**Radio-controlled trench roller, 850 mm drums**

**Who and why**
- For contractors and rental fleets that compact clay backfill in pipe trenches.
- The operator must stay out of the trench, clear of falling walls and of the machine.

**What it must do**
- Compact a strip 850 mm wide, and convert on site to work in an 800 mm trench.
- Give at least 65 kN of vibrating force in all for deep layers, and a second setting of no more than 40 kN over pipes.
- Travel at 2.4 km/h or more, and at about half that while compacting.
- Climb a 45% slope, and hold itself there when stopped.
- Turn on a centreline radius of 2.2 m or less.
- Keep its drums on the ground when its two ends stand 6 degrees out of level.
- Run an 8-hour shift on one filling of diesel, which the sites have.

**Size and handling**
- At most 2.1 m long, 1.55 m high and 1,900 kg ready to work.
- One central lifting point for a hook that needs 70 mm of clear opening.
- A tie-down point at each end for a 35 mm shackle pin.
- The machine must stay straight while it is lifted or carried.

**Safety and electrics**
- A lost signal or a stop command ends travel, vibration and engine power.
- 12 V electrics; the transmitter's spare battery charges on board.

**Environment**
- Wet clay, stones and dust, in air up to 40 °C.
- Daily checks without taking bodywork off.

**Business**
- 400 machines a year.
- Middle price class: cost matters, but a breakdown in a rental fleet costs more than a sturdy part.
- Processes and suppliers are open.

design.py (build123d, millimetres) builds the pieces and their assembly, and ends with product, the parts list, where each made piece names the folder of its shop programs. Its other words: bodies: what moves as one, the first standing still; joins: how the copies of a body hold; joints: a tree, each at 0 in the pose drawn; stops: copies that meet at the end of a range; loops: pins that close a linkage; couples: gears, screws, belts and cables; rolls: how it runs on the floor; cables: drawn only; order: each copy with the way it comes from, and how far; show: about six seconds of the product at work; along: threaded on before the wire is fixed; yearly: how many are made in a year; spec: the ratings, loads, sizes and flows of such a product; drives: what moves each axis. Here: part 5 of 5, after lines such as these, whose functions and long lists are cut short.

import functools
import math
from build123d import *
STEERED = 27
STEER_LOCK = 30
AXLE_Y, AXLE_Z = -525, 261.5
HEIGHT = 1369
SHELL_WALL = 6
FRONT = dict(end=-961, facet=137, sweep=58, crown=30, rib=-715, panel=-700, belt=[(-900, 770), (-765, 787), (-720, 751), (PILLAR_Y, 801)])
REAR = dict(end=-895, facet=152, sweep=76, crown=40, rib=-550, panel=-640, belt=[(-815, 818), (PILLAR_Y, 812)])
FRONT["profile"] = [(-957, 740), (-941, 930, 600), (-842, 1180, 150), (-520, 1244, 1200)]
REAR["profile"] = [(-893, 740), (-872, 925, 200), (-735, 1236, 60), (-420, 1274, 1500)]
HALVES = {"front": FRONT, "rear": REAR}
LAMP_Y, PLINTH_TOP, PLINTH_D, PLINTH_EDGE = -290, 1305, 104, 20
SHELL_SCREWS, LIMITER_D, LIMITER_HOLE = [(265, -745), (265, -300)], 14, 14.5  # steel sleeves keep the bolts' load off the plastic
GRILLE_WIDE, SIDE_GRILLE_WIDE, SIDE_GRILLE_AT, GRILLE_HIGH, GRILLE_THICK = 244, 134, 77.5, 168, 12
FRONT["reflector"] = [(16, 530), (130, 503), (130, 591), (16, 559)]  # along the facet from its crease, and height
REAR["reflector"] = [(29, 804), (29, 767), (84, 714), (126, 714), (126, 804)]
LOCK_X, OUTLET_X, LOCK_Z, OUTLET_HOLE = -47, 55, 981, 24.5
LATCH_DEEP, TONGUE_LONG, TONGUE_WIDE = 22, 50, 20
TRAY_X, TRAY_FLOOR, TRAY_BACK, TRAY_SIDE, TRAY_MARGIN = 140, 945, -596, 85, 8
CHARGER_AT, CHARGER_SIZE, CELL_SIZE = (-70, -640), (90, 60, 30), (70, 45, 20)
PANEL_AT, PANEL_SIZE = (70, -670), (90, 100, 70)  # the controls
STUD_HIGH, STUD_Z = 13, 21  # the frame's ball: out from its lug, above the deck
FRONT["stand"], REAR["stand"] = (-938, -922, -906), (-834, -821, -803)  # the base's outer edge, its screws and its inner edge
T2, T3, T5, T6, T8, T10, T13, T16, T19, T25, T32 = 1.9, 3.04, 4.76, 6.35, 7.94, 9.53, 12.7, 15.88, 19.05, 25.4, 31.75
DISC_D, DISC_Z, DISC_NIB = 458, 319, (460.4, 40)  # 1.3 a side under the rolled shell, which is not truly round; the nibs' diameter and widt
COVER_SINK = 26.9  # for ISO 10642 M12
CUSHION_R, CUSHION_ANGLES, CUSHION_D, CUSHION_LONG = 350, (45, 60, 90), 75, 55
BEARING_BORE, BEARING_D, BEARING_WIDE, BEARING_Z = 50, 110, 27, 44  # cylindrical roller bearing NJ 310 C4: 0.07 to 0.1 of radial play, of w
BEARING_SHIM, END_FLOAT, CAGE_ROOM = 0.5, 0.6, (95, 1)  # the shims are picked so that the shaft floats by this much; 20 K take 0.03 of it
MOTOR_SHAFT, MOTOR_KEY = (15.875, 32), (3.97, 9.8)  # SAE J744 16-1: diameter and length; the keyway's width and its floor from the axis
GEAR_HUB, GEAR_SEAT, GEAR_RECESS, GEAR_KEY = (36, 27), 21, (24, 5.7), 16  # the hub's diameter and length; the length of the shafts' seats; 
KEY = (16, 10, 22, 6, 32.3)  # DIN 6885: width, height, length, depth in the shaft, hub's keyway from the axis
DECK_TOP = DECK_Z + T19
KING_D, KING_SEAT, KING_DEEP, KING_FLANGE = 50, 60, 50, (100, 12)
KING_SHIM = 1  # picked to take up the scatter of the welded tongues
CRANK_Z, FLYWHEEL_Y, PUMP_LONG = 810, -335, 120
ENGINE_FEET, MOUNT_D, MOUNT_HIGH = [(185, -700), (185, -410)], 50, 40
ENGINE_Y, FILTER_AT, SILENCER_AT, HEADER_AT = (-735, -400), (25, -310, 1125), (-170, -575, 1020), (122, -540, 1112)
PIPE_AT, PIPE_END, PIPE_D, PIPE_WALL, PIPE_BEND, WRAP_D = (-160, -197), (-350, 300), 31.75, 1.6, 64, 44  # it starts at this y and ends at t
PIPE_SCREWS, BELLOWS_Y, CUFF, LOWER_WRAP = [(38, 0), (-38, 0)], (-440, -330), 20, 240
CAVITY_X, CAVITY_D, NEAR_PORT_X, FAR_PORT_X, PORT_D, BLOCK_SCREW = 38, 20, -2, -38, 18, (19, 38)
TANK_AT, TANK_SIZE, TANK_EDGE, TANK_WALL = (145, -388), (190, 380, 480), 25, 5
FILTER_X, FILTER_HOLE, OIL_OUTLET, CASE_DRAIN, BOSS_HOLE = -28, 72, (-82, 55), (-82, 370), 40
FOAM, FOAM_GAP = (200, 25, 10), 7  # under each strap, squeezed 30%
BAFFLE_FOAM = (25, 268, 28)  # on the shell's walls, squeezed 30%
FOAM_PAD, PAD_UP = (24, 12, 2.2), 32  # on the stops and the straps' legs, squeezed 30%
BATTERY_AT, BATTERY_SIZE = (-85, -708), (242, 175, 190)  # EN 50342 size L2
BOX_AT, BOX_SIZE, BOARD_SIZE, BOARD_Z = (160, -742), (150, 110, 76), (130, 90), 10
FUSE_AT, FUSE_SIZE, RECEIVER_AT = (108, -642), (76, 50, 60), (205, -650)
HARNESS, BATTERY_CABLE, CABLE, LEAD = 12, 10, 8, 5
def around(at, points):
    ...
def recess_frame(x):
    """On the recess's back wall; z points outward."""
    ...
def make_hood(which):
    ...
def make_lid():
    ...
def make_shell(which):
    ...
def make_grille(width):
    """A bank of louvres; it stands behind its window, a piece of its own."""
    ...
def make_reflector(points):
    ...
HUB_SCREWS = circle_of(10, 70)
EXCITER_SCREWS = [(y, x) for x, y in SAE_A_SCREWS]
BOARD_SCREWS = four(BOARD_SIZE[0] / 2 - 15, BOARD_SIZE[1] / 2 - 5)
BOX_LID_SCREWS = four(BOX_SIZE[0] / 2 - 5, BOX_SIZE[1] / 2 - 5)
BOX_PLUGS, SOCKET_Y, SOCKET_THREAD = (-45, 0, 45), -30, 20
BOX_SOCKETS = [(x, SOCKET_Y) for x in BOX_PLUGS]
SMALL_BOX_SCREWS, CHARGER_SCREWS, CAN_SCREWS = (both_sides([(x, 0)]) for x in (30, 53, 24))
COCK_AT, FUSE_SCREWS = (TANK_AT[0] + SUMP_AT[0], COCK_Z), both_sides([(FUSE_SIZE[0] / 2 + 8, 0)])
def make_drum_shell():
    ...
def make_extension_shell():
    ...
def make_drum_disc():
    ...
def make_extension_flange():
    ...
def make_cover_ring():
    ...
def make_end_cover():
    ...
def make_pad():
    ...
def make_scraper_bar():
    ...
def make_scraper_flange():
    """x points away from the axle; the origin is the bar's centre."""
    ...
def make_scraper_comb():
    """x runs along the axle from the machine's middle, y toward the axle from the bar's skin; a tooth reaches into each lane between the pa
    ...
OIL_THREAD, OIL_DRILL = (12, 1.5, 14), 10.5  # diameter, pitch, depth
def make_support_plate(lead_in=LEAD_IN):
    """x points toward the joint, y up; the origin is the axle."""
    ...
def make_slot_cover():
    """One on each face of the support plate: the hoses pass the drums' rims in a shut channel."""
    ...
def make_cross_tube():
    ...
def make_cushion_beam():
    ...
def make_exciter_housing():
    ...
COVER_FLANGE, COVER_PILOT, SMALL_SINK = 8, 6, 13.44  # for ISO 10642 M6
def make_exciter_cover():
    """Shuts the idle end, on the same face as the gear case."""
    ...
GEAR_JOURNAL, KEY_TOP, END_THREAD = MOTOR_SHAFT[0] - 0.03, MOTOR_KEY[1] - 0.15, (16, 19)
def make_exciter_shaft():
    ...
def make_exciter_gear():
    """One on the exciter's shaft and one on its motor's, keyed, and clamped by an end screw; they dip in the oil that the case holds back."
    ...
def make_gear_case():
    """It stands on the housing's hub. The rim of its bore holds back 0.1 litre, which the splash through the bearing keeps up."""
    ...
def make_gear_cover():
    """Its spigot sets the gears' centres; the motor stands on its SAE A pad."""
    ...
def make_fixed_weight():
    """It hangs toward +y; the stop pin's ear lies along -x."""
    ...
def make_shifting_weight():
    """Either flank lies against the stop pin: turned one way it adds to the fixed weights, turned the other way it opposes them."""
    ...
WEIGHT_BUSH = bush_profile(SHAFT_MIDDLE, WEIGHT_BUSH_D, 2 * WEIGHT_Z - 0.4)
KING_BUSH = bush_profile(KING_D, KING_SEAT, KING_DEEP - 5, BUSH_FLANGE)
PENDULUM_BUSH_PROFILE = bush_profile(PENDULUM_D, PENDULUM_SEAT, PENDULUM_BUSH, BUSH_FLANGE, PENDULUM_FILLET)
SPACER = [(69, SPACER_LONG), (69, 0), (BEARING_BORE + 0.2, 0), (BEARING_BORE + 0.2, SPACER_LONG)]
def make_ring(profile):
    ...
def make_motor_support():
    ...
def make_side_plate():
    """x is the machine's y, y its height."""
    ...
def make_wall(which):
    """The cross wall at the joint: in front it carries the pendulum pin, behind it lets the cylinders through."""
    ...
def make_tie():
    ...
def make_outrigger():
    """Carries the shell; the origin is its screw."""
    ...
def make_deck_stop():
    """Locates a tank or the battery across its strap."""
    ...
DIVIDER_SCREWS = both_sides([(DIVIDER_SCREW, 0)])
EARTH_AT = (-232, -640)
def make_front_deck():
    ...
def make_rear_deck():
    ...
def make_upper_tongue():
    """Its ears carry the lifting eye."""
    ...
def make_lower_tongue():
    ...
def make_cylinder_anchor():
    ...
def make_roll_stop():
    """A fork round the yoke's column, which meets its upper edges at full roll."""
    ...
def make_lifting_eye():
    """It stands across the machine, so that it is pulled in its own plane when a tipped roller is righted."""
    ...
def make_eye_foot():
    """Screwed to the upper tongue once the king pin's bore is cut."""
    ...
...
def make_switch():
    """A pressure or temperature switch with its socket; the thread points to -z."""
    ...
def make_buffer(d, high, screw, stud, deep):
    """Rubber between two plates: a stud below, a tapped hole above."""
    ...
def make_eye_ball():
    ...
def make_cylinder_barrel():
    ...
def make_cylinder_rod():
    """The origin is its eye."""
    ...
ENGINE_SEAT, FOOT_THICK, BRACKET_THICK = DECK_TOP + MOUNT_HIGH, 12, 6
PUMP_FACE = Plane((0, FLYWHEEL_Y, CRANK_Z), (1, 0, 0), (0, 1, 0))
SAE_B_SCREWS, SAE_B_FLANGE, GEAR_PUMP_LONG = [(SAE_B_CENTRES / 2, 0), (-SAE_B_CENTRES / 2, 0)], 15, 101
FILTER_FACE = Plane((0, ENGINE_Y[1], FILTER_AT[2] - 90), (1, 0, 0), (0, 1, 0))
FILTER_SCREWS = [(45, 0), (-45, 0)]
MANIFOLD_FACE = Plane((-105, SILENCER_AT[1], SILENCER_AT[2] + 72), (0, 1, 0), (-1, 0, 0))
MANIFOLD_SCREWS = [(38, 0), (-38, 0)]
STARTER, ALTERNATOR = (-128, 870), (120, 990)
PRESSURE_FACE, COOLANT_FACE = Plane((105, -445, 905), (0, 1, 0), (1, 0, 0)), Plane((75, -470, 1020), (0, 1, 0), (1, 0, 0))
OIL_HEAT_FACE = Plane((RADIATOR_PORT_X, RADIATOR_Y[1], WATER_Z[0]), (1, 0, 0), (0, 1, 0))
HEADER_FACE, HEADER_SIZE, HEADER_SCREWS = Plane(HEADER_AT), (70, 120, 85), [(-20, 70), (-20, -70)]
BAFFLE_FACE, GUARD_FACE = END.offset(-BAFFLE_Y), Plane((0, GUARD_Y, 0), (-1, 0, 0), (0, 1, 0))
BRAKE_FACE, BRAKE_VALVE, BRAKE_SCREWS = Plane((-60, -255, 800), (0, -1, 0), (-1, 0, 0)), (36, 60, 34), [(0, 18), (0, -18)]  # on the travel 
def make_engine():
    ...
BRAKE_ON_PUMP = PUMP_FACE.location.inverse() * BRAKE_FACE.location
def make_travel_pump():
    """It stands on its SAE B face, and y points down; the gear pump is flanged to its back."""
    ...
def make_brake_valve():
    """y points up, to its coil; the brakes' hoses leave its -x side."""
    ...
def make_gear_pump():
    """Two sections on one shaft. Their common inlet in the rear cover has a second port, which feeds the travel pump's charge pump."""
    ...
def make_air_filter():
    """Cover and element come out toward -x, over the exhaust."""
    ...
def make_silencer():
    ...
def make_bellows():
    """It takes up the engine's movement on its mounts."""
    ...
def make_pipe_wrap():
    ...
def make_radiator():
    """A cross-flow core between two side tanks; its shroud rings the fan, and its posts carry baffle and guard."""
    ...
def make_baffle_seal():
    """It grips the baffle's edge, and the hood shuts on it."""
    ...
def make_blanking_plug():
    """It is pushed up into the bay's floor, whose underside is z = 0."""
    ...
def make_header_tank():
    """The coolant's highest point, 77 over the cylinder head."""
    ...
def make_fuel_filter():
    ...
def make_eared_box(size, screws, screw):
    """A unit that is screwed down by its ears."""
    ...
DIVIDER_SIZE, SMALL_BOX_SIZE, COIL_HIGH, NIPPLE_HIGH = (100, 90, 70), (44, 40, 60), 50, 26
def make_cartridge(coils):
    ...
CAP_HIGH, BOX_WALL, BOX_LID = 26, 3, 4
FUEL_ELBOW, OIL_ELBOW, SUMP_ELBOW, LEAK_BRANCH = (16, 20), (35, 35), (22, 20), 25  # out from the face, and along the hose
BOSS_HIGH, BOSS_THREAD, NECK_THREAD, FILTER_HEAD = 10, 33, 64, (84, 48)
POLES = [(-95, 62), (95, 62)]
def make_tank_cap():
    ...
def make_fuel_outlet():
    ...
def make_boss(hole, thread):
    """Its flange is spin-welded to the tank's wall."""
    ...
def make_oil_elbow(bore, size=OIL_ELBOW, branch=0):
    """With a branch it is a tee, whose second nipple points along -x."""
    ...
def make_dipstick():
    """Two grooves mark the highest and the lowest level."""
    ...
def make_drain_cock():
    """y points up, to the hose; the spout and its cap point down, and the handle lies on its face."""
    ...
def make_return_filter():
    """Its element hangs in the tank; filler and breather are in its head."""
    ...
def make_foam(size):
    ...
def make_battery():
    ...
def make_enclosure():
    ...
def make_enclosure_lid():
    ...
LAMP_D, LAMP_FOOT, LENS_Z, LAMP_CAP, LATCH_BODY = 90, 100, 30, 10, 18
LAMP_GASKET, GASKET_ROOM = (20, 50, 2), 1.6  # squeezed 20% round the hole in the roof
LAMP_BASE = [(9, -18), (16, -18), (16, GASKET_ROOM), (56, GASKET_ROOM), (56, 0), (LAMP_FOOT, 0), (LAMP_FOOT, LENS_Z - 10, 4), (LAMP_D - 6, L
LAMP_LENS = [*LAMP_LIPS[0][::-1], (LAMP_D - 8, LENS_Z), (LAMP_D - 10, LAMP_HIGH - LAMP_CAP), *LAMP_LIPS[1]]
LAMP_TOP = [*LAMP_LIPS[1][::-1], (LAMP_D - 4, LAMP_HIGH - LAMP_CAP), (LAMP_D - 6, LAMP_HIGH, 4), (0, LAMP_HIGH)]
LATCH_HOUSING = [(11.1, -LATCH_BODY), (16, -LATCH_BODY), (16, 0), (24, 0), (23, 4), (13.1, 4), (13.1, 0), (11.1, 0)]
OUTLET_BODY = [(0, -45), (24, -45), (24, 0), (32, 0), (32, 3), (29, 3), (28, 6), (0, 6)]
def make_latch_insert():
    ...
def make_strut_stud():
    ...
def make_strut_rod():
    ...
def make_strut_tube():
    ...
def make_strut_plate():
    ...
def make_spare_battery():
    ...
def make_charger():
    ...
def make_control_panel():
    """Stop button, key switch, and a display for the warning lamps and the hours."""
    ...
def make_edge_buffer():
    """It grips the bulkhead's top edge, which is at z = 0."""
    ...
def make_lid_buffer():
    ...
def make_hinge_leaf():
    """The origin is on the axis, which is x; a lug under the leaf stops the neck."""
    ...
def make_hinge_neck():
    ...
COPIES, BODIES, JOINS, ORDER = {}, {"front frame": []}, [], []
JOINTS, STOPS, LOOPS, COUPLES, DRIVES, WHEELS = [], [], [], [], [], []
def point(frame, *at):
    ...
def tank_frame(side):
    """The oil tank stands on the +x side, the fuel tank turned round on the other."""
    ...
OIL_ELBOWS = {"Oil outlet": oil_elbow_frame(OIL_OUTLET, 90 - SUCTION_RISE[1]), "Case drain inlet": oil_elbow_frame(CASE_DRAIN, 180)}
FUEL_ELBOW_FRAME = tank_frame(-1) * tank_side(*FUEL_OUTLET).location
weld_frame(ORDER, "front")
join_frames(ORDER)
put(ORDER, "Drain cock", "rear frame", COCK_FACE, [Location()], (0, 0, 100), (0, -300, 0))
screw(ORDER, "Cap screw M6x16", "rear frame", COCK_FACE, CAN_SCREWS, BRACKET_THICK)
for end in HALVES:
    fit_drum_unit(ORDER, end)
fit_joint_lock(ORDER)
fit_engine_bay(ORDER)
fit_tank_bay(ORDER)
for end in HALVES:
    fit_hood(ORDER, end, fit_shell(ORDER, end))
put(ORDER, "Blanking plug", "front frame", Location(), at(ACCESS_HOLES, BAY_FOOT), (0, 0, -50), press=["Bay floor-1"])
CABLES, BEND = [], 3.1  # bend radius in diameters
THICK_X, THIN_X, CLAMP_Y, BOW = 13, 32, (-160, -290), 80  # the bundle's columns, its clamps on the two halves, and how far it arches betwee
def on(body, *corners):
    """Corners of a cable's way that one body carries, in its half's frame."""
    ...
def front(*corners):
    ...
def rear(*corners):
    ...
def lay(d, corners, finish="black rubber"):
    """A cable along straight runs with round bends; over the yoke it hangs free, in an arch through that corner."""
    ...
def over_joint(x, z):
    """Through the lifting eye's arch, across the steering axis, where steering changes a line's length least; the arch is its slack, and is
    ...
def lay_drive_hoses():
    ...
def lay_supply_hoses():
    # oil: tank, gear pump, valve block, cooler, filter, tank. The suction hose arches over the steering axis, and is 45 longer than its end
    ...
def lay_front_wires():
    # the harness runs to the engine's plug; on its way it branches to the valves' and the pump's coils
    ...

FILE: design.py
def lay_wires():
    pole_z = DECK_TOP + BATTERY_SIZE[2] + 8
    (minus_x, pole_y), (plus_x, _) = around(BATTERY_AT, POLES)
    earth, fuses, lid = (*EARTH_AT, DECK_TOP + 9.6), DECK_TOP + SMALL_BOX_SIZE[2], DECK_TOP + BOX_SIZE[2] + BOX_LID
    socket = lambda k, z: [(*around(BOX_AT, BOX_SOCKETS)[k], height) for height in (lid + PLUG_HIGH, z)]
    lay(BATTERY_CABLE, front((-142, ENGINE_Y[1] + 10, STARTER[1] + 33), (-142, -350, STARTER[1] + 33), (-110, -335, 990)) + over_joint(-THIN_X, 990)
        + rear((THIN_X, -530, 990), (plus_x, -590, pole_z), (plus_x, pole_y + 9, pole_z)), "red rubber")
    lay(BATTERY_CABLE, rear((minus_x - 9, pole_y, pole_z), (EARTH_AT[0], pole_y, pole_z), earth))
    lay(BATTERY_CABLE, front((-ENGINE_FEET[1][0], ENGINE_FEET[1][1], ENGINE_SEAT + FOOT_THICK + 10), (-ENGINE_FEET[1][0], ENGINE_FEET[1][1], 870), (-160, -320, 882), (-100, -310, 900), (-90, -305, 977)) + over_joint(-THIN_X, 977)
        + rear((THIN_X, -520, 977), (THIN_X, -606, 830), (EARTH_AT[0], -606, 830), earth))
    lay(LEAD, rear((plus_x + 9, pole_y, pole_z), (FUSE_AT[0] - 12, pole_y, pole_z), (FUSE_AT[0] - 12, pole_y, fuses)), "red rubber")
    lay(HARNESS, lay_front_wires() + rear((-THIN_X, -582, 989), (-THIN_X, -582, 885), (60, -605, 885), (160, -625, 900), *socket(1, 900)[::-1]))
    lay(HARNESS, rear(*socket(0, 883), (socket(0, 0)[0][0], FUSE_AT[1] - 14, 883), (socket(0, 0)[0][0], FUSE_AT[1] - 14, fuses)))
    lay(LEAD, rear((FUSE_AT[0] - 28, FUSE_AT[1] + 16, fuses), (FUSE_AT[0] - 28, FUSE_AT[1] + 16, 812), (20, -610, 812), (EARTH_AT[0] + 25, -610, 812), earth))
    lay(CABLE, rear(*socket(2, 880), (*RECEIVER_AT, 870), (*RECEIVER_AT, fuses)))
    lay(LEAD, rear((FUSE_AT[0] + 14, FUSE_AT[1] + 10, fuses), (FUSE_AT[0] + 14, FUSE_AT[1] + 10, 805), (RECEIVER_AT[0] - 14, FUSE_AT[1] + 10, 805), (RECEIVER_AT[0] - 14, FUSE_AT[1] + 10, fuses)))
    # in the controller, from each plug on the board to its socket, in a loop that lets the lid be lifted
    for x in BOX_PLUGS:
        loop = [(x, 0, BOARD_Z + HEADER_HIGH), (x, 0, 52), (x - 13, 44, 52), (x + 20, 44, 52), (x, SOCKET_Y, 52), (x, SOCKET_Y, lid - DECK_TOP - SOCKET_IN)]
        lay(4, rear(*[(BOX_AT[0] + u, BOX_AT[1] + v, DECK_TOP + w) for u, v, w in loop]))
    # into the rear hood, by its hinge: from the fuse box to outlet, charger and beacon, and from the receiver to the panel
    rise = lambda start, x: rear((*start, fuses), (*start, 825), (x, -720, 825), (x, -820, 835)) + on("rear hood", (x, -825, 910))
    supply, outlet = rise((FUSE_AT[0] + 30, FUSE_AT[1] - 12), 138), recess_frame(OUTLET_X).from_local_coords((0, 0, OUTLET_BODY[0][1]))
    lay(LEAD, supply + on("rear hood", (160, -800, 940), (160, -750, 1050), (OUTLET_X, -750, 1050), (OUTLET_X, -750, outlet.Z), tuple(outlet)))
    lay(LEAD, on("rear hood", tuple(outlet), (OUTLET_X, -735, outlet.Z), (CHARGER_AT[0], -735, TRAY_FLOOR + 12), (CHARGER_AT[0], CHARGER_AT[1] - CHARGER_SIZE[1] / 2, TRAY_FLOOR + 12)))
    lay(LEAD, supply + on("rear hood", (160, -800, 940), (160, -750, 1050), (170, -600, 1222), (40, -480, 1245), (0, LAMP_Y, 1262), (0, LAMP_Y, PLINTH_TOP + 10)))
    face = (PANEL_AT[0] + 30, PANEL_AT[1] - PANEL_SIZE[1] / 2, TRAY_FLOOR + 40)
    lay(CABLE, rise((RECEIVER_AT[0] - 14, RECEIVER_AT[1] - 12), 182) + on("rear hood", (175, -775, 1065), (face[0], -775, 1065), (face[0], -775, face[2]), face))


lay_drive_hoses()
lay_supply_hoses()
lay_wires()


def copies(piece, part):
    return [place * part for place in COPIES[piece]]


if __name__ == "__main__":
    assembly = Compound(children=[
        *copies("Drum shell", make_drum_shell()),  # Drum shell
        *copies("Drum disc", make_drum_disc()),  # Drum disc
        *copies("Extension shell", make_extension_shell()),  # Extension shell
        *copies("Extension flange", make_extension_flange()),  # Extension flange
        *copies("Cover ring", make_cover_ring()),  # Cover ring
        *copies("End cover", make_end_cover()),  # End cover
        *copies("Scraper flange", make_scraper_flange()),  # Scraper flange
        *copies("Scraper bar", make_scraper_bar()),  # Scraper bar
        *copies("Support plate", make_support_plate()),  # Support plate
        *copies("Cross tube", make_cross_tube()),  # Cross tube
        *copies("Cushion beam", make_cushion_beam()),  # Cushion beam
        *copies("Slot cover", make_slot_cover()),  # Slot cover
        *copies("Side plate", make_side_plate()),  # Side plate
        *copies("Outrigger", make_outrigger()),  # Outrigger
        *copies("Front deck", make_front_deck()),  # Front deck
        *copies("Rear deck", make_rear_deck()),  # Rear deck
        *copies("Upper tongue", make_upper_tongue()),  # Upper tongue
        *copies("Lower tongue", make_lower_tongue()),  # Lower tongue
        *copies("Cylinder anchor", make_cylinder_anchor()),  # Cylinder anchor
        *copies("Roll stop", make_roll_stop()),  # Roll stop
        *copies("Lifting eye", make_lifting_eye()),  # Lifting eye
        *copies("Eye foot", make_eye_foot()),  # Eye foot
        *copies("Eye gusset", make_eye_gusset()),  # Eye gusset
        *copies("Deck stop", make_deck_stop()),  # Deck stop
        *copies("Strut lug", make_strut_lug()),  # Strut lug
        *copies("Lock lug", make_lock_lug()),  # Lock lug
        *copies("Lock bar", make_lock_bar()),  # Lock bar
        *copies("Pendulum cap", make_pendulum_cap()),  # Pendulum cap
        *copies("Frame tie", make_tie()),  # Frame tie
        *copies("Front wall", make_wall("front")),  # Front wall
        *copies("Rear wall", make_wall("rear")),  # Rear wall
        *copies("Pad", make_pad()),  # Pad
        *copies("Scraper comb", make_scraper_comb()),  # Scraper comb
        *copies("Exciter housing", make_exciter_housing()),  # Exciter housing
        *copies("Motor support", make_motor_support()),  # Motor support
        *copies("Yoke", make_yoke()),  # Yoke
        *copies("Exciter cover", make_exciter_cover()),  # Exciter cover
        *copies("Exciter shaft", make_exciter_shaft()),  # Exciter shaft
        *copies("Exciter gear", make_exciter_gear()),  # Exciter gear
        *copies("Gear case", make_gear_case()),  # Gear case
        *copies("Gear cover", make_gear_cover()),  # Gear cover
        *copies("King pin", make_king_pin()),  # King pin
        *copies("Pendulum pin", make_pendulum_pin()),  # Pendulum pin
        *copies("Cylinder pin", make_cylinder_pin()),  # Cylinder pin
        *copies("Fixed weight", make_fixed_weight()),  # Fixed weight
        *copies("Shifting weight", make_shifting_weight()),  # Shifting weight
        *copies("Bearing spacer", make_ring(SPACER)),  # Bearing spacer
        *copies("Weight bush", make_ring(WEIGHT_BUSH)),  # Weight bush
        *copies("King bush", make_ring(KING_BUSH)),  # King bush
        *copies("Pendulum bush", make_ring(PENDULUM_BUSH_PROFILE)),  # Pendulum bush
        *copies("Front shell", make_shell("front")),  # Front shell
        *copies("Front hood", make_hood("front")),  # Front hood
        *copies("Front hinge stand", make_hinge_stand("front")),  # Front hinge stand
        *copies("Front reflector", make_reflector(FRONT["reflector"])),  # Front reflector
        *copies("Rear shell", make_shell("rear")),  # Rear shell
        *copies("Rear hood", make_hood("rear")),  # Rear hood
        *copies("Rear hinge stand", make_hinge_stand("rear")),  # Rear hinge stand
        *copies("Rear reflector", make_reflector(REAR["reflector"])),  # Rear reflector
        *copies("Lid", make_lid()),  # Lid
        *copies("Middle grille", make_grille(GRILLE_WIDE)),  # Middle grille
        *copies("Side grille", make_grille(SIDE_GRILLE_WIDE)),  # Side grille
        *copies("Hood bracket", make_hood_bracket()),  # Hood bracket
        *copies("Hood keeper", make_keeper(KEEPER_LINE)),  # Hood keeper
        *copies("Lid keeper", make_keeper(LID_KEEPER_LINE)),  # Lid keeper
        *copies("Latch tongue", make_latch_tongue()),  # Latch tongue
        *copies("Latch hook", make_latch_hook()),  # Latch hook
        *copies("Tray", make_tray()),  # Tray
        *copies("Air baffle", make_air_baffle()),  # Air baffle
        *copies("Bay floor", make_bay_floor()),  # Bay floor
        *copies("Fan guard", make_fan_guard()),  # Fan guard
        *copies("Tail pipe", make_tail_pipe()),  # Tail pipe
        *copies("Pipe flange", make_pipe_flange()),  # Pipe flange
        *copies("Tank", make_tank(*FUEL_HOLES)),  # Tank
        *copies("Oil tank", make_tank(*OIL_HOLES)),  # Oil tank
        *copies("Tank strap", make_strap(*TANK_SIZE[1:])),  # Tank strap
        *copies("Battery strap", make_strap(*BATTERY_SIZE[::2])),  # Battery strap
        *copies("Valve block", make_valve_block()),  # Valve block
        *copies("Controller board", make_controller_board()),  # Controller board
        *copies("Wheel motor", make_wheel_motor()),  # Wheel motor
        *copies("Wheel motor hub", make_wheel_hub()),  # Wheel motor hub
        *copies("Exciter motor", make_exciter_motor()),  # Exciter motor
        *copies("Exciter motor shaft", make_exciter_rotor()),  # Exciter motor shaft
        *copies("Bearing inner ring", make_ring(INNER_RING)),  # Bearing inner ring
        *copies("Bearing outer ring", make_ring(OUTER_RING)),  # Bearing outer ring
        *copies("Key", make_key(*KEY[:3])),  # Key
        *copies("Gear key", make_key(MOTOR_KEY[0], MOTOR_KEY[0], GEAR_KEY)),  # Gear key
        *copies("End washer", make_plain_ring(*END_WASHER)),  # End washer
        *copies("Case seal", make_case_seal()),  # Case seal
        *copies("Oil plug", make_taper_plug(OIL_THREAD[0], 10)),  # Oil plug
        *copies("Rubber cushion", make_buffer(CUSHION_D, CUSHION_LONG, 12, 12, 17)),  # Rubber cushion
        *copies("Engine mount", make_buffer(MOUNT_D, MOUNT_HIGH, 10, 12, 15)),  # Engine mount
        *copies("Cylinder barrel", make_cylinder_barrel()),  # Cylinder barrel
        *copies("Cylinder rod", make_cylinder_rod()),  # Cylinder rod
        *copies("Eye ball", make_eye_ball()),  # Eye ball
        *copies("Engine", make_engine()),  # Engine
        *copies("Travel pump", make_travel_pump()),  # Travel pump
        *copies("Brake valve", make_brake_valve()),  # Brake valve
        *copies("Gear pump", make_gear_pump()),  # Gear pump
        *copies("Air filter", make_air_filter()),  # Air filter
        *copies("Silencer", make_silencer()),  # Silencer
        *copies("Exhaust bellows", make_bellows()),  # Exhaust bellows
        *copies("Pipe wrap", make_pipe_wrap()),  # Pipe wrap
        *copies("Lower pipe wrap", make_plain_ring(PIPE_D, WRAP_D, LOWER_WRAP)),  # Lower pipe wrap
        *copies("Radiator", make_radiator()),  # Radiator
        *copies("Header tank", make_header_tank()),  # Header tank
        *copies("Baffle seal", make_baffle_seal()),  # Baffle seal
        *copies("Blanking plug", make_blanking_plug()),  # Blanking plug
        *copies("Fuel filter", make_fuel_filter()),  # Fuel filter
        *copies("Pressure switch", make_switch()),  # Pressure switch
        *copies("Temperature switch", make_switch()),  # Temperature switch
        *copies("Oil temperature switch", make_switch()),  # Oil temperature switch
        *copies("Grease nipple", make_grease_nipple()),  # Grease nipple
        *copies("Charger", make_charger()),  # Charger
        *copies("Spare battery", make_spare_battery()),  # Spare battery
        *copies("Control panel", make_control_panel()),  # Control panel
        *copies("Flow divider", make_eared_box(DIVIDER_SIZE, DIVIDER_SCREWS, 8)),  # Flow divider
        *copies("Relief valve", make_cartridge(0)),  # Relief valve
        *copies("Vibration valve", make_cartridge(2)),  # Vibration valve
        *copies("Steering valve", make_cartridge(2)),  # Steering valve
        *copies("Hose nipple", make_fitting(PORT_D, 12, 24, 10, 10, NIPPLE_HIGH)),  # Hose nipple
        *copies("Fuel cap", make_tank_cap()),  # Fuel cap
        *copies("Return filter cap", make_return_filter()),  # Return filter cap
        *copies("Oil outlet", make_oil_elbow(25)),  # Oil outlet
        *copies("Case drain inlet", make_oil_elbow(10, branch=LEAK_BRANCH)),  # Case drain inlet
        *copies("Sump elbow", make_oil_elbow(10, SUMP_ELBOW)),  # Sump elbow
        *copies("Dipstick", make_dipstick()),  # Dipstick
        *copies("Drain cock", make_drain_cock()),  # Drain cock
        *copies("Tank boss", make_boss(BOSS_HOLE, BOSS_THREAD)),  # Tank boss
        *copies("Filter neck", make_boss(FILTER_HOLE, NECK_THREAD)),  # Filter neck
        *copies("Fuel outlet", make_fuel_outlet()),  # Fuel outlet
        *copies("Foam strip", make_foam(FOAM)),  # Foam strip
        *copies("Foam pad", make_foam(FOAM_PAD)),  # Foam pad
        *copies("Baffle foam", make_foam(BAFFLE_FOAM)),  # Baffle foam
        *copies("Slot lining", make_slot_lining()),  # Slot lining
        *copies("Slot sponge", make_slot_sponge()),  # Slot sponge
        *copies("Gallery plug", make_taper_plug(PLUG_D, 8)),  # Gallery plug
        *copies("Bearing shim", make_plain_ring(CAGE_ROOM[0], BEARING_D - 0.2, BEARING_SHIM)),  # Bearing shim
        *copies("King shim", make_plain_ring(KING_D + 0.2, KING_SEAT + 16, KING_SHIM)),  # King shim
        *copies("Keeper washer", make_plain_ring(10.5, 30, 2.5)),  # Keeper washer
        *copies("Compression sleeve", make_plain_ring(10.5, LIMITER_D, SHELL_WALL)),  # Compression sleeve
        *copies("Lock pin", make_lock_pin()),  # Lock pin
        *copies("Strut stud", make_strut_stud()),  # Strut stud
        *copies("Strut rod", make_strut_rod()),  # Strut rod
        *copies("Strut tube", make_strut_tube()),  # Strut tube
        *copies("Strut plate", make_strut_plate()),  # Strut plate
        *copies("Battery", make_battery()),  # Battery
        *copies("Controller case", make_enclosure()),  # Controller case
        *copies("Controller lid", make_enclosure_lid()),  # Controller lid
        *copies("Supply socket", make_socket()),  # Supply socket
        *copies("Harness socket", make_socket()),  # Harness socket
        *copies("Receiver socket", make_socket()),  # Receiver socket
        *copies("Fuse box", make_eared_box(FUSE_SIZE, FUSE_SCREWS, 6)),  # Fuse box
        *copies("Radio receiver", make_eared_box(SMALL_BOX_SIZE, SMALL_BOX_SCREWS, 6)),  # Radio receiver
        *copies("Beacon base", make_ring(LAMP_BASE)),  # Beacon base
        *copies("Beacon lens", make_ring(LAMP_LENS)),  # Beacon lens
        *copies("Beacon cap", make_ring(LAMP_TOP)),  # Beacon cap
        *copies("Beacon gasket", make_plain_ring(*LAMP_GASKET)),  # Beacon gasket
        *copies("Beacon nut", make_nut(16, 24, 8)),  # Beacon nut
        *copies("Latch housing", make_ring(LATCH_HOUSING)),  # Latch housing
        *copies("Latch insert", make_latch_insert()),  # Latch insert
        *copies("Outlet", make_ring(OUTLET_BODY)),  # Outlet
        *copies("Outlet nut", make_nut(24, 30, 6)),  # Outlet nut
        *copies("Hinge leaf", make_hinge_leaf()),  # Hinge leaf
        *copies("Hinge neck", make_hinge_neck()),  # Hinge neck
        *copies("Edge buffer", make_edge_buffer()),  # Edge buffer
        *copies("Lid buffer", make_lid_buffer()),  # Lid buffer
        *copies("Bolt M8x25", make_bolt(8, 25)),  # Bolt M8x25
        *copies("Bolt M8x30", make_bolt(8, 30)),  # Bolt M8x30
        *copies("Bolt M10x20", make_bolt(10, 20)),  # Bolt M10x20
        *copies("Bolt M12x40", make_bolt(12, 40)),  # Bolt M12x40
        *copies("Bolt M12x75", make_bolt(12, 75)),  # Bolt M12x75
        *copies("Bolt M16x30", make_bolt(16, 30)),  # Bolt M16x30
        *copies("Bolt M16x40", make_bolt(16, 40)),  # Bolt M16x40
        *copies("Bolt M16x50", make_bolt(16, 50)),  # Bolt M16x50
        *copies("Cap screw M4x12", make_cap_screw(4, 12)),  # Cap screw M4x12
        *copies("Cap screw M6x16", make_cap_screw(6, 16)),  # Cap screw M6x16
        *copies("Cap screw M6x45", make_cap_screw(6, 45)),  # Cap screw M6x45
        *copies("Cap screw M6x90", make_cap_screw(6, 90)),  # Cap screw M6x90
        *copies("Cap screw M8x16", make_cap_screw(8, 16)),  # Cap screw M8x16
        *copies("Cap screw M8x20", make_cap_screw(8, 20)),  # Cap screw M8x20
        *copies("Cap screw M10x20", make_cap_screw(10, 20)),  # Cap screw M10x20
        *copies("Cap screw M10x25", make_cap_screw(10, 25)),  # Cap screw M10x25
        *copies("Cap screw M12x35", make_cap_screw(12, 35)),  # Cap screw M12x35
        *copies("Cap screw M12x40", make_cap_screw(12, 40)),  # Cap screw M12x40
        *copies("Cap screw M16x40", make_cap_screw(16, 40)),  # Cap screw M16x40
        *copies("Cap screw M16x45", make_cap_screw(16, 45)),  # Cap screw M16x45
        *copies("Countersunk screw M6x20", make_countersunk_screw(6, 20, SMALL_SINK, 4)),  # Countersunk screw M6x20
        *copies("Countersunk screw M6x40", make_countersunk_screw(6, 40, SMALL_SINK, 4)),  # Countersunk screw M6x40
        *copies("Countersunk screw M12x25", make_countersunk_screw(12, 25, COVER_SINK, 8)),  # Countersunk screw M12x25
        *copies("Button screw M5x10", make_round_head_screw(5, 10, 9.5, 2.75)),  # Button screw M5x10
        *copies("Button screw M6x16", make_round_head_screw(6, 16, 10.5, 3.3)),  # Button screw M6x16
        *copies("Button screw M6x45", make_round_head_screw(6, 45, 10.5, 3.3)),  # Button screw M6x45
        *copies("Pan head screw M3x6", make_round_head_screw(3, 6, 5.6, 2.4)),  # Pan head screw M3x6
        *copies("Lock nut M6", make_lock_nut(6)),  # Lock nut M6
        *copies("Lock nut M8", make_lock_nut(8)),  # Lock nut M8
        *copies("Lock nut M12", make_lock_nut(12)),  # Lock nut M12
        *copies("Lock nut M16", make_lock_nut(16)),  # Lock nut M16
        *copies("Thin nut M16x1.5", make_nut(16, 24, 8)),  # Thin nut M16x1.5
        *copies("Washer M8", make_washer(8)),  # Washer M8
        *copies("Washer M10", make_washer(10)),  # Washer M10
        *copies("Washer M16", make_washer(16)),  # Washer M16
        *copies("Stop pin", make_dowel()),  # Stop pin
        *copies("O-ring", make_o_ring(250, 3)),  # O-ring
        *copies("Face seal", make_o_ring(83, 2)),  # Face seal
    ])

PLATE, SHEET, IRON, ALLOY, BRONZE, STAINLESS = "structural steel S355", "mild steel S235", "ductile iron", "alloy steel 42CrMo4", "phosphor bronze", "stainless steel 304"
BLACK, GREY, ORANGE, ZINC = "#17181c paint", "#33363e plastic", "#e5581e plastic", "zinc steel"
WHEEL_MOTOR = "hydraulic wheel motor, 315 cm3, 210 bar, with tapered rollers and face seal, with spring-applied disc brake 1100 N m, released at 15 bar"
EXCITER_MOTOR = "reversible hydraulic gear motor, 11 cm3, 3000 rpm, 200 bar, SAE A, keyed shaft with M6 end thread, with an external leak-oil port for series running"
ROLLER_BEARING = "cylindrical roller bearing NJ 310 C4, 50 x 110 x 27, with a brass cage for vibrators"
CYLINDER = "double-acting hydraulic cylinder 40/22, stroke 105, 210 bar, with a sealed, PTFE-lined spherical plain bearing GE 25 in each eye"
CHARGER = "transmitter charger 12 V 1 A, with its spare 3.6 V NiMH battery latched in"
STRUT = "gas spring 8/18, 80 N, stroke 360, 778 long, with ball stud M8 and ball plate"
BEACON, LATCH, LID_HINGE = "LED beacon 12 V 3 W, amber, with gasket and nut", "quarter-turn cam lock 16 with detent", "concealed swan-neck torque hinge, 2 N m"


def made(piece, material, finish):
    return {"folder": piece.lower().replace(" ", "_"), "material": material, "finish": finish}


def unit(name, grams, material, finish, threads=()):
    return {"bought": name, "grams": grams, "material": material, "finish": finish, **({"threads": threads} if threads else {})}


def tank_flow(fluid, side, outlet, size, bore):
    return {"of": fluid, "bar": 0, "in": point(tank_frame(side), 0, 100, TANK_SIZE[2] - 30), "out": point(outlet, 0, size[1] - 3, size[0]), "bore": bore}


def thread(d, points, start, end, pitch=None, male=False, frame=Location()):
    coarse = {3: 0.5, 4: 0.7, 5: 0.8, 6: 1, 8: 1.25, 10: 1.5, 12: 1.75, 16: 2}
    return [{"male": male, "d": d, "pitch": pitch or coarse[d], "from": point(frame, x, y, start), "to": point(frame, x, y, end)} for x, y in points]


ENGINE_THREADS = [*thread(12, SAE_B_SCREWS, 0, -24, frame=PUMP_FACE.location), *thread(8, FILTER_SCREWS, 0, -18, frame=FILTER_FACE.location), *thread(8, MANIFOLD_SCREWS, 0, -18, frame=MANIFOLD_FACE.location),
                  *thread(10, [(0, 0)], 0, -12, 1, frame=PRESSURE_FACE.location), *thread(10, [(0, 0)], 0, -12, 1, frame=COOLANT_FACE.location), *thread(6, HEADER_SCREWS, 0, -14, frame=HEADER_FACE.location)]
RADIATOR_THREADS = [*thread(10, [(0, 0)], 0, -12, 1, frame=OIL_HEAT_FACE.location), *thread(6, BAFFLE_SCREWS, 0, -18, frame=BAFFLE_FACE.location), *thread(6, GUARD_SCREWS, 0, -18, frame=GUARD_FACE.location)]
SOCKET_THREADS, ELBOW_THREADS = thread(SOCKET_THREAD, [(0, 0)], 0, -SOCKET_IN, 1.5, True), thread(BOSS_THREAD, [(0, 0)], 0, -16, 2, True)

PASS = 600
WORKING = {"roll": PASS, **{f"rear {side} drum": round(math.degrees(PASS / AXLE_Z), 1) for side in ("left", "right")}, **{f"{end} exciter": 3600 for end in HALVES}}

product = {
    "name": "Radio-controlled trench roller",
    "yearly": 400,
    "pieces": {
        "Drum shell": made("Drum shell", PLATE, BLACK),
        "Drum disc": made("Drum disc", PLATE, BLACK),
        "Extension shell": made("Extension shell", PLATE, BLACK),
        "Extension flange": made("Extension flange", PLATE, BLACK),
        "Cover ring": made("Cover ring", PLATE, BLACK),
        "End cover": made("End cover", PLATE, BLACK),
        "Scraper flange": made("Scraper flange", PLATE, BLACK),
        "Scraper bar": made("Scraper bar", PLATE, BLACK),
        "Support plate": made("Support plate", PLATE, BLACK),
        "Cross tube": made("Cross tube", PLATE, BLACK),

        "Cushion beam": made("Cushion beam", PLATE, BLACK),
        "Slot cover": made("Slot cover", SHEET, BLACK),
        "Side plate": made("Side plate", PLATE, BLACK),
        "Outrigger": made("Outrigger", PLATE, BLACK),
        "Front deck": made("Front deck", PLATE, BLACK),
        "Rear deck": made("Rear deck", PLATE, BLACK),
        "Upper tongue": made("Upper tongue", PLATE, BLACK),
        "Lower tongue": made("Lower tongue", PLATE, BLACK),
        "Cylinder anchor": made("Cylinder anchor", PLATE, BLACK),
        "Roll stop": made("Roll stop", PLATE, BLACK),
        "Lifting eye": made("Lifting eye", PLATE, BLACK),
        "Eye foot": made("Eye foot", PLATE, BLACK),
        "Eye gusset": made("Eye gusset", PLATE, BLACK),
        "Deck stop": made("Deck stop", PLATE, BLACK),
        "Strut lug": made("Strut lug", PLATE, BLACK),
        "Lock lug": made("Lock lug", PLATE, BLACK),
        "Lock bar": made("Lock bar", PLATE, BLACK),
        "Pendulum cap": made("Pendulum cap", PLATE, BLACK),
        "Frame tie": made("Frame tie", PLATE, BLACK),
        "Front wall": made("Front wall", PLATE, BLACK),
        "Rear wall": made("Rear wall", PLATE, BLACK),
        "Pad": made("Pad", ALLOY, BLACK),
        "Scraper comb": made("Scraper comb", "wear steel 450 HB", BLACK),
        "Exciter housing": made("Exciter housing", IRON, BLACK),
        "Motor support": made("Motor support", IRON, BLACK),
        "Yoke": made("Yoke", IRON, BLACK),
        "Exciter cover": made("Exciter cover", PLATE, BLACK),
        "Exciter shaft": made("Exciter shaft", ALLOY, "steel"),
        "Exciter gear": made("Exciter gear", ALLOY, "steel"),
        "Gear case": made("Gear case", "aluminium 6061-T6", "aluminium"),
        "Gear cover": made("Gear cover", "aluminium 6061-T6", "aluminium"),
        "King pin": made("King pin", ALLOY, "steel"),
        "Pendulum pin": made("Pendulum pin", ALLOY, "steel"),
        "Cylinder pin": made("Cylinder pin", ALLOY, "steel"),
        "Fixed weight": made("Fixed weight", PLATE, "steel"),
        "Shifting weight": made("Shifting weight", PLATE, "steel"),
        "Bearing spacer": made("Bearing spacer", "steel C45", "steel"),
        "Weight bush": made("Weight bush", BRONZE, "bronze"),
        "King bush": made("King bush", BRONZE, "bronze"),
        "Pendulum bush": made("Pendulum bush", BRONZE, "bronze"),
        "Front shell": made("Front shell", "PA6", GREY),
        "Front hood": made("Front hood", "ASA", ORANGE),
        "Front hinge stand": made("Front hinge stand", SHEET, BLACK),
        "Front reflector": made("Front reflector", "acrylic", "white plastic"),
        "Rear shell": made("Rear shell", "PA6", GREY),
        "Rear hood": made("Rear hood", "ASA", ORANGE),
        "Rear hinge stand": made("Rear hinge stand", SHEET, BLACK),
        "Rear reflector": made("Rear reflector", "acrylic", "#b0524a plastic"),
        "Lid": made("Lid", "ASA", ORANGE),
        "Middle grille": made("Middle grille", "ASA", GREY),
        "Side grille": made("Side grille", "ASA", GREY),
        "Hood bracket": made("Hood bracket", SHEET, BLACK),
        "Hood keeper": made("Hood keeper", SHEET, ZINC),
        "Lid keeper": made("Lid keeper", SHEET, ZINC),
        "Latch tongue": made("Latch tongue", SHEET, ZINC),
        "Latch hook": made("Latch hook", SHEET, ZINC),
        "Tray": made("Tray", "aluminium 5052-H32", "aluminium"),
        "Air baffle": made("Air baffle", SHEET, BLACK),
        "Bay floor": made("Bay floor", SHEET, BLACK),
        "Fan guard": made("Fan guard", SHEET, BLACK),
        "Tail pipe": made("Tail pipe", STAINLESS, "steel"),
        "Pipe flange": made("Pipe flange", STAINLESS, "steel"),
        "Tank": made("Tank", "HDPE", "#d8d6cc plastic"),
        "Oil tank": made("Oil tank", "PA6", "black plastic"),
        "Tank strap": made("Tank strap", SHEET, ZINC),
        "Battery strap": made("Battery strap", SHEET, ZINC),
        "Valve block": made("Valve block", "aluminium 6061-T6", "aluminium"),
        "Controller board": made("Controller board", "FR4", "green plastic"),
        "Wheel motor": unit(WHEEL_MOTOR, 21000, "cast iron", BLACK),
        "Wheel motor hub": unit(WHEEL_MOTOR, 6500, "steel", "steel", thread(16, HUB_SCREWS, DISC_Z, HUB_BACK)),
        "Exciter motor": unit(EXCITER_MOTOR, 3600, "cast iron", BLACK),
        "Exciter motor shaft": unit(EXCITER_MOTOR, 400, "steel", "steel", thread(6, [(0, 0)], -MOTOR_SHAFT[1], END_THREAD[0] - MOTOR_SHAFT[1])),
        "Bearing inner ring": unit(ROLLER_BEARING, 270, "steel", "steel"),
        "Bearing outer ring": unit(ROLLER_BEARING, 900, "steel", "steel"),
        "Key": unit("parallel key DIN 6885 A 16 x 10 x 22", 23, "steel", "steel"),
        "Gear key": unit("parallel key 5/32 x 5/32 x 5/8 inch, round ends", 2, "steel", "steel"),
        "End washer": unit("wide washer DIN 440 R for M6", 5, "steel", "steel"),
        "Case seal": unit("O-ring 222 x 2, NBR 70", 3, "rubber NBR", "black rubber"),
        "Oil plug": unit("taper plug DIN 906 M12 x 1.5, sealant-coated", 7, "steel", ZINC, thread(OIL_THREAD[0], [(0, 0)], 0, -10, OIL_THREAD[1], True)),
        "Rubber cushion": unit("rubber-metal buffer 75 x 55, type B, stud M12 x 12, thread 17 deep, 70 Shore A, 140 N/mm in shear", 480, "rubber NR", "black rubber", thread(12, [(0, 0)], 0, -12, male=True) + thread(12, [(0, 0)], CUSHION_LONG, CUSHION_LONG - 17)),
        "Engine mount": unit("rubber-metal buffer 50 x 40, type B, stud M10 x 12, thread 15 deep", 160, "rubber NR", "black rubber", thread(10, [(0, 0)], 0, -12, male=True) + thread(10, [(0, 0)], MOUNT_HIGH, MOUNT_HIGH - 15)),
        "Cylinder barrel": unit(CYLINDER, 1600, "steel", BLACK),
        "Cylinder rod": unit(CYLINDER, 950, "steel", "chrome"),
        "Eye ball": unit(CYLINDER, 65, "steel", "chrome"),
        "Engine": unit("three-cylinder diesel engine, 1123 cm3, 18.1 kW at 3000 rpm, with 12 V starter, 40 A alternator, glow plugs and their relay, fuel and throttle solenoids, fan and flywheel coupling", 93000, "cast iron", "#3a4450 paint", ENGINE_THREADS),
        "Travel pump": unit("variable axial piston pump, 12 cm3, closed loop, SAE B, with 20 bar charge pump of 4 cm3 and its inlet elbow 16, two case ports, 210 bar relief valves and two 12 V 1.5 A control coils", 13000, "cast iron", BLACK, thread(10, EXCITER_SCREWS, PUMP_LONG, PUMP_LONG - 18) + thread(6, BRAKE_SCREWS, 0, -15, frame=BRAKE_ON_PUMP)),
        "Brake valve": unit("3/2 brake release valve for the pump's charge port, outlet open to the case at rest, with a 12 V 1.5 A coil", 650, "steel", BLACK),
        "Gear pump": unit("tandem gear pump, 10 and 1.2 cm3, 210 bar, SAE A, with a common rear inlet, its elbow 25 and a branch elbow 16", 4600, "cast iron", BLACK),
        "Air filter": unit("air filter 5 inch with service indicator and bracket", 1600, "PP", "black plastic"),
        "Silencer": unit("silencer of stainless steel in an insulating jacket, outlet 31.75", 3800, STAINLESS, "steel"),
        "Exhaust bellows": unit("flexible exhaust connector 31.75 x 110, with weld ends and an insulating sleeve", 180, STAINLESS, "steel"),
        "Pipe wrap": unit("exhaust wrap, basalt tape 50 x 2, 4 m", 250, "fabric", "#7a6e58 paint"),
        "Lower pipe wrap": unit("exhaust wrap, basalt tape 50 x 2, 2.5 m", 160, "fabric", "#7a6e58 paint"),
        "Radiator": unit("cross-flow radiator 370 x 400 with fan shroud, and oil cooler with 2 bar bypass, filled", 11000, "aluminium", BLACK, RADIATOR_THREADS),
        "Header tank": unit("coolant header tank 0.6 L with 0.9 bar cap, half filled", 550, "PA6-GF30", "#d8d6cc plastic"),
        "Baffle seal": unit("edge seal with bulb, for 2 mm sheet, 1150 long", 110, "rubber EPDM", "black rubber"),
        "Blanking plug": unit("blind grommet 25 for 2 mm sheet", 4, "rubber EPDM", "black rubber"),
        "Fuel filter": unit("diesel filter and water separator on a bracket", 900, "aluminium", "aluminium"),
        "Pressure switch": unit("oil pressure switch 0.5 bar, M10 x 1, 12 V, with sealed plug", 35, "brass", "brass", thread(10, [(0, 0)], 0, -8, 1, True)),
        "Temperature switch": unit("temperature switch 105 C, M10 x 1, 12 V, with sealed plug", 35, "brass", "brass", thread(10, [(0, 0)], 0, -8, 1, True)),
        "Oil temperature switch": unit("temperature switch 85 C, M10 x 1, 12 V, with sealed plug", 35, "brass", "brass", thread(10, [(0, 0)], 0, -8, 1, True)),
        "Grease nipple": unit("grease nipple DIN 71412 A M8 x 1", 4, "steel", ZINC, thread(8, [(0, 0)], 0, -5.5, 1, True)),
        "Charger": unit(CHARGER, 130, "ABS", "black plastic"),
        "Spare battery": unit(CHARGER, 110, "ABS", "black plastic"),
        "Control panel": unit("control panel 12 V with a stop button of 4 A, key switch, and CAN display for warnings and hours", 420, "ABS", "black plastic"),
        "Flow divider": unit("flow divider and combiner 50:50, 40 L/min, 250 bar", 4200, "steel", ZINC),
        "Relief valve": unit("relief cartridge valve M20 x 1.5, 175 bar", 170, "steel", ZINC, thread(CAVITY_D, [(0, 0)], 0, -13, 1.5, True)),
        "Vibration valve": unit("4/3 cartridge valve M20 x 1.5, open centre (P, A and B open to T at rest), 35 L/min, with two 12 V 1.5 A coils", 650, "steel", BLACK, thread(CAVITY_D, [(0, 0)], 0, -13, 1.5, True)),
        "Steering valve": unit("4/3 cartridge valve M20 x 1.5, tandem centre (P open to T, A and B shut at rest), 10 L/min, with two 12 V 1.5 A coils", 650, "steel", BLACK, thread(CAVITY_D, [(0, 0)], 0, -13, 1.5, True)),
        "Hose nipple": unit("straight coupling ISO 8434-1, 24 degree cone, M18 x 1.5", 70, "steel", ZINC, thread(PORT_D, [(0, 0)], 0, -12, 1.5, True)),
        "Fuel cap": unit("push-in filler neck 44 with vented diesel cap and return nipple", 80, "rubber NBR", "black rubber"),
        "Return filter cap": unit("screw-in tank-top return filter M64 x 2, 60 L/min, 10 um, with 1.7 bar bypass, filler and breather", 750, "aluminium", BLACK, thread(NECK_THREAD, [(0, 0)], 0, -16, 2, True)),
        "Oil outlet": unit("adjustable elbow M33 x 2 with O-ring, for hose 25", 330, "steel", ZINC, ELBOW_THREADS),
        "Case drain inlet": unit("adjustable tee M33 x 2 with O-ring, for hoses 10 and 5", 280, "steel", ZINC, ELBOW_THREADS),
        "Sump elbow": unit("short adjustable elbow M33 x 2 with O-ring, for hose 10", 220, "steel", ZINC, ELBOW_THREADS),
        "Dipstick": unit("screw-in dipstick M33 x 2 with O-ring", 45, "PA6", "#e8b820 plastic", thread(BOSS_THREAD, [(0, 0)], 0, -14, 2, True)),
        "Drain cock": unit("ball drain cock for hose 10, with screw cap, on a foot", 260, "brass", "brass"),
        "Tank boss": unit("spin-weld boss M33 x 2", 18, "PA6", "black plastic", thread(BOSS_THREAD, [(0, 0)], BOSS_HIGH, -TANK_WALL - 3, 2)),
        "Filter neck": unit("spin-weld boss M64 x 2", 34, "PA6", "black plastic", thread(NECK_THREAD, [(0, 0)], BOSS_HIGH, -TANK_WALL - 3, 2)),
        "Fuel outlet": unit("push-in tank elbow 38 with strainer and pick-up, for fuel hose", 30, "rubber NBR", "black rubber"),
        "Foam strip": unit("self-adhesive NBR foam strip 200 x 25 x 10", 8, "foam", "black rubber"),
        "Foam pad": unit("self-adhesive NBR foam pad 24 x 12 x 2.2", 0.1, "foam", "black rubber"),
        "Baffle foam": unit("self-adhesive EPDM foam strip 268 x 25 x 28", 20, "foam", "black rubber"),
        "Slot lining": unit("edge protection strip 32 x 3, 530 long", 60, "rubber NBR", "black rubber"),
        "Slot sponge": unit("self-adhesive NBR foam strip 90 x 24 x 20", 5, "foam", "black rubber"),
        "Gallery plug": unit("taper plug DIN 906 M10 x 1, sealant-coated", 4, "steel", ZINC, thread(PLUG_D, [(0, 0)], 0, -8, 1, True)),
        "Bearing shim": unit("shim ring 95 x 110, 0.1 to 1.2 thick", 9, "steel", "steel"),
        "King shim": unit("hardened shim ring 50 x 76, 0.3 to 2 thick", 20, "steel", "steel"),
        "Keeper washer": unit("wide washer ISO 7093 for M10", 12, "steel", ZINC),
        "Compression sleeve": unit("compression limiter 10.5 x 14 x 6", 3, "steel", ZINC),
        "Lock pin": unit("ball lock pin 16 x 30 with push button", 110, "stainless steel", "steel"),
        "Strut stud": unit(STRUT, 12, "steel", ZINC, thread(8, [(0, 0)], -STUD_HIGH, -STUD_HIGH - 9, male=True)),
        "Strut rod": unit(STRUT, 170, "steel", "chrome"),
        "Strut tube": unit(STRUT, 220, "steel", BLACK),
        "Strut plate": unit(STRUT, 80, "steel", ZINC),
        "Battery": unit("AGM starter battery 12 V 60 Ah, EN 50342 L2, with terminal covers", 17500, "PP", "black plastic"),
        "Controller case": unit("die-cast enclosure 150 x 110 x 80, IP67", 470, "aluminium", "aluminium", thread(4, BOX_LID_SCREWS, BOX_SIZE[2], BOX_SIZE[2] - 11) + thread(3, BOARD_SCREWS, BOARD_Z, BOARD_Z - 7)),
        "Controller lid": unit("die-cast enclosure 150 x 110 x 80, IP67", 170, "aluminium", "aluminium", thread(SOCKET_THREAD, BOX_SOCKETS, BOX_LID, 0, 1.5)),
        "Supply socket": unit("sealed keyed socket M20 x 1.5, 8 poles 8 A, with its plug and 150 of wire to a Mini-Fit plug", 70, "zinc", "chrome", SOCKET_THREADS),
        "Harness socket": unit("sealed keyed socket M20 x 1.5, 18 poles 8 A, with its plug and 150 of wire to a Mini-Fit plug", 70, "zinc", "chrome", SOCKET_THREADS),
        "Receiver socket": unit("sealed keyed socket M20 x 1.5, 4 poles 8 A, with its plug and 150 of wire to a Mini-Fit plug", 70, "zinc", "chrome", SOCKET_THREADS),
        "Fuse box": unit("sealed fuse and relay box 12 V 40 A, with a main relay and two stop relays of 40 A, coils 0.15 A", 280, "PP", "black plastic"),
        "Radio receiver": unit("radio receiver 2.4 GHz, 12 V 0.2 A, with a stop contact of 2 A, tilt switch and CAN", 160, "PP", "black plastic"),
        "Beacon base": unit(BEACON, 150, "ABS", "black plastic", thread(16, [(0, 0)], 0, -18, 1.5, True)),
        "Beacon lens": unit(BEACON, 60, "PC", "#ff9a10 plastic"),
        "Beacon cap": unit(BEACON, 40, "ABS", "black plastic"),
        "Beacon gasket": unit(BEACON, 5, "rubber EPDM", "black rubber"),
        "Beacon nut": unit(BEACON, 3, "PA6", "black plastic", thread(16, [(0, 0)], 0, 8, 1.5)),
        "Latch housing": unit(LATCH, 25, "zinc", "chrome", thread(16, [(0, 0)], 0, -LATCH_BODY, 1.5, True)),
        "Latch insert": unit(LATCH, 18, "zinc", "chrome", thread(5, [(0, 0)], 0.3 - LATCH_DEEP - T3, 10 - LATCH_DEEP)),
        "Outlet": unit("accessory socket 12 V 10 A, 21 mm, with cap and nut", 28, "PA6", "black plastic", thread(24, [(0, 0)], 0, -30, 1.5, True)),
        "Outlet nut": unit("accessory socket 12 V 10 A, 21 mm, with cap and nut", 3, "PA6", "black plastic", thread(24, [(0, 0)], 0, 6, 1.5)),
        "Hinge leaf": unit(LID_HINGE, 160, "zinc", BLACK),
        "Hinge neck": unit(LID_HINGE, 250, "zinc", BLACK),
        "Edge buffer": unit("edge buffer for 6 mm, 40 long", 8, "rubber EPDM", "black rubber"),
        "Lid buffer": unit("self-adhesive buffer strip 50 x 3 x 3", 0.6, "rubber EPDM", "black rubber"),
        "Bolt M8x25": {"bought": "ISO4017 M8x25"},
        "Bolt M8x30": {"bought": "ISO4017 M8x30"},
        "Bolt M10x20": {"bought": "ISO4017 M10x20"},
        "Bolt M12x40": {"bought": "ISO4017 M12x40"},
        "Bolt M12x75": {"bought": "ISO4017 M12x75"},
        "Bolt M16x30": {"bought": "ISO4017 M16x30"},
        "Bolt M16x40": {"bought": "ISO4017 M16x40"},
        "Bolt M16x50": {"bought": "ISO4017 M16x50"},
        "Cap screw M4x12": {"bought": "ISO4762 M4x12"},
        "Cap screw M6x16": {"bought": "ISO4762 M6x16"},
        "Cap screw M6x45": {"bought": "ISO4762 M6x45"},
        "Cap screw M6x90": {"bought": "ISO4762 M6x90"},
        "Cap screw M8x16": {"bought": "ISO4762 M8x16"},
        "Cap screw M8x20": {"bought": "ISO4762 M8x20"},
        "Cap screw M10x20": {"bought": "ISO4762 M10x20"},
        "Cap screw M10x25": {"bought": "ISO4762 M10x25"},
        "Cap screw M12x35": {"bought": "ISO4762 M12x35"},
        "Cap screw M12x40": {"bought": "ISO4762 M12x40"},
        "Cap screw M16x40": {"bought": "ISO4762 M16x40"},
        "Cap screw M16x45": {"bought": "ISO4762 M16x45"},
        "Countersunk screw M6x20": {"bought": "ISO10642 M6x20"},
        "Countersunk screw M6x40": {"bought": "ISO10642 M6x40"},
        "Countersunk screw M12x25": {"bought": "ISO10642 M12x25", "finish": ZINC},
        "Button screw M5x10": {"bought": "ISO7380 M5x10"},
        "Button screw M6x16": {"bought": "ISO7380 M6x16"},
        "Button screw M6x45": {"bought": "ISO7380 M6x45"},
        "Pan head screw M3x6": {"bought": "ISO7045 M3x6"},
        "Lock nut M6": {"bought": "ISO7040 M6"},
        "Lock nut M8": {"bought": "ISO7040 M8"},
        "Lock nut M12": {"bought": "ISO7040 M12"},
        "Lock nut M16": {"bought": "ISO7040 M16"},
        "Thin nut M16x1.5": {"bought": "ISO4035 M16x1.5"},
        "Washer M8": {"bought": "ISO7089 M8"},
        "Washer M10": {"bought": "ISO7089 M10"},
        "Washer M16": {"bought": "ISO7089 M16"},
        "Stop pin": unit("hardened dowel pin ISO 8734 A, 20 m6 x 70, 58 HRC", 172, "bearing steel 100Cr6", "steel"),
        "O-ring": {"bought": "ORING 250x3"},
        "Face seal": {"bought": "ORING 83x2"},
    },
    "bodies": BODIES,
    "joins": JOINS,
    "joints": JOINTS,
    "stops": STOPS,
    "loops": LOOPS,
    "couples": COUPLES,
    "drives": DRIVES,
    "rolls": {"along": [0, -1, 0], "wheels": WHEELS},
    # 12 V rail: the battery (60 Ah) and the engine's 40 A alternator. The starter hangs on it directly, by 25 mm2; the frames and an earth strap over the joint are the return.
    # Fuse box: the panel's key switch closes its main relay; 15 A to the safe rail, 10 A to the outlet and the charger, 3 A to the beacon, 3 A to the controller's logic, 3 A to the receiver and the stop chain.
    # 5 V rail: the controller's own regulator, 0.1 A, for its processor and CAN driver.
    # Stop chain, 12 V, 0.3 A: it passes the receiver's stop contact and the panel's stop button in series, and feeds only the coils of the fuse box's two stop relays.
    # Safe rail, 12 V, 12 A: it passes both stop relays (40 A) in series, and feeds the engine's fuel and throttle solenoids, its glow relay and the coil rail. Six coils at 14.4 V draw 10.8 A:
    # they enter the controller on four contacts and return on three, 3.6 A a contact at most, by wires of 1.5 mm2 and the fuse box's earth lead.
    # Coil rail, 12 V, 8 A, on two contacts: the processor switches it on only while it is to move or start, and only if no coil's core is found earthed. It feeds two pump coils (the four wheel motors),
    # two steering coils (the cylinders), two vibration coils (the two exciter motors, in series), the brake valve and the starter's relay. All eleven outputs give 1.5 A, through the harness.
    # Controller inputs: oil pressure, coolant and oil temperature switches, through the harness; commands and the tilt switch, through the receiver's cable, whose CAN runs on to the panel's display.
    # Brakes: their valve is on only while a travel coil is; in neutral the springs hold the roller, by all four drum halves.
    # Stop: the stop button on the transmitter or on the panel, or a lost signal, drops the stop relays and so cuts both rails: the brake valve dumps the brakes at once, the pump centres and the engine stops.
    "cables": CABLES,
    "order": ORDER,
    "show": [
        {"move": {"steer": -STEERED, "front latch": 90, "rear latch": 90}, "seconds": 1.5},
        {"move": WORKING, "seconds": 2, "steady": True},
        {"move": {"steer": -STEERED - STEER_LOCK}, "seconds": 1.5},
        {"move": {"steer": 0}, "seconds": 2},
    ],
    "spec": {"grams": 1688000, "size": [None, None, HEIGHT], "volts": 12, "flows": [tank_flow("hydraulic oil", 1, OIL_ELBOWS["Oil outlet"], OIL_ELBOW, 24), tank_flow("diesel", -1, FUEL_ELBOW_FRAME, FUEL_ELBOW, 4)]},
}
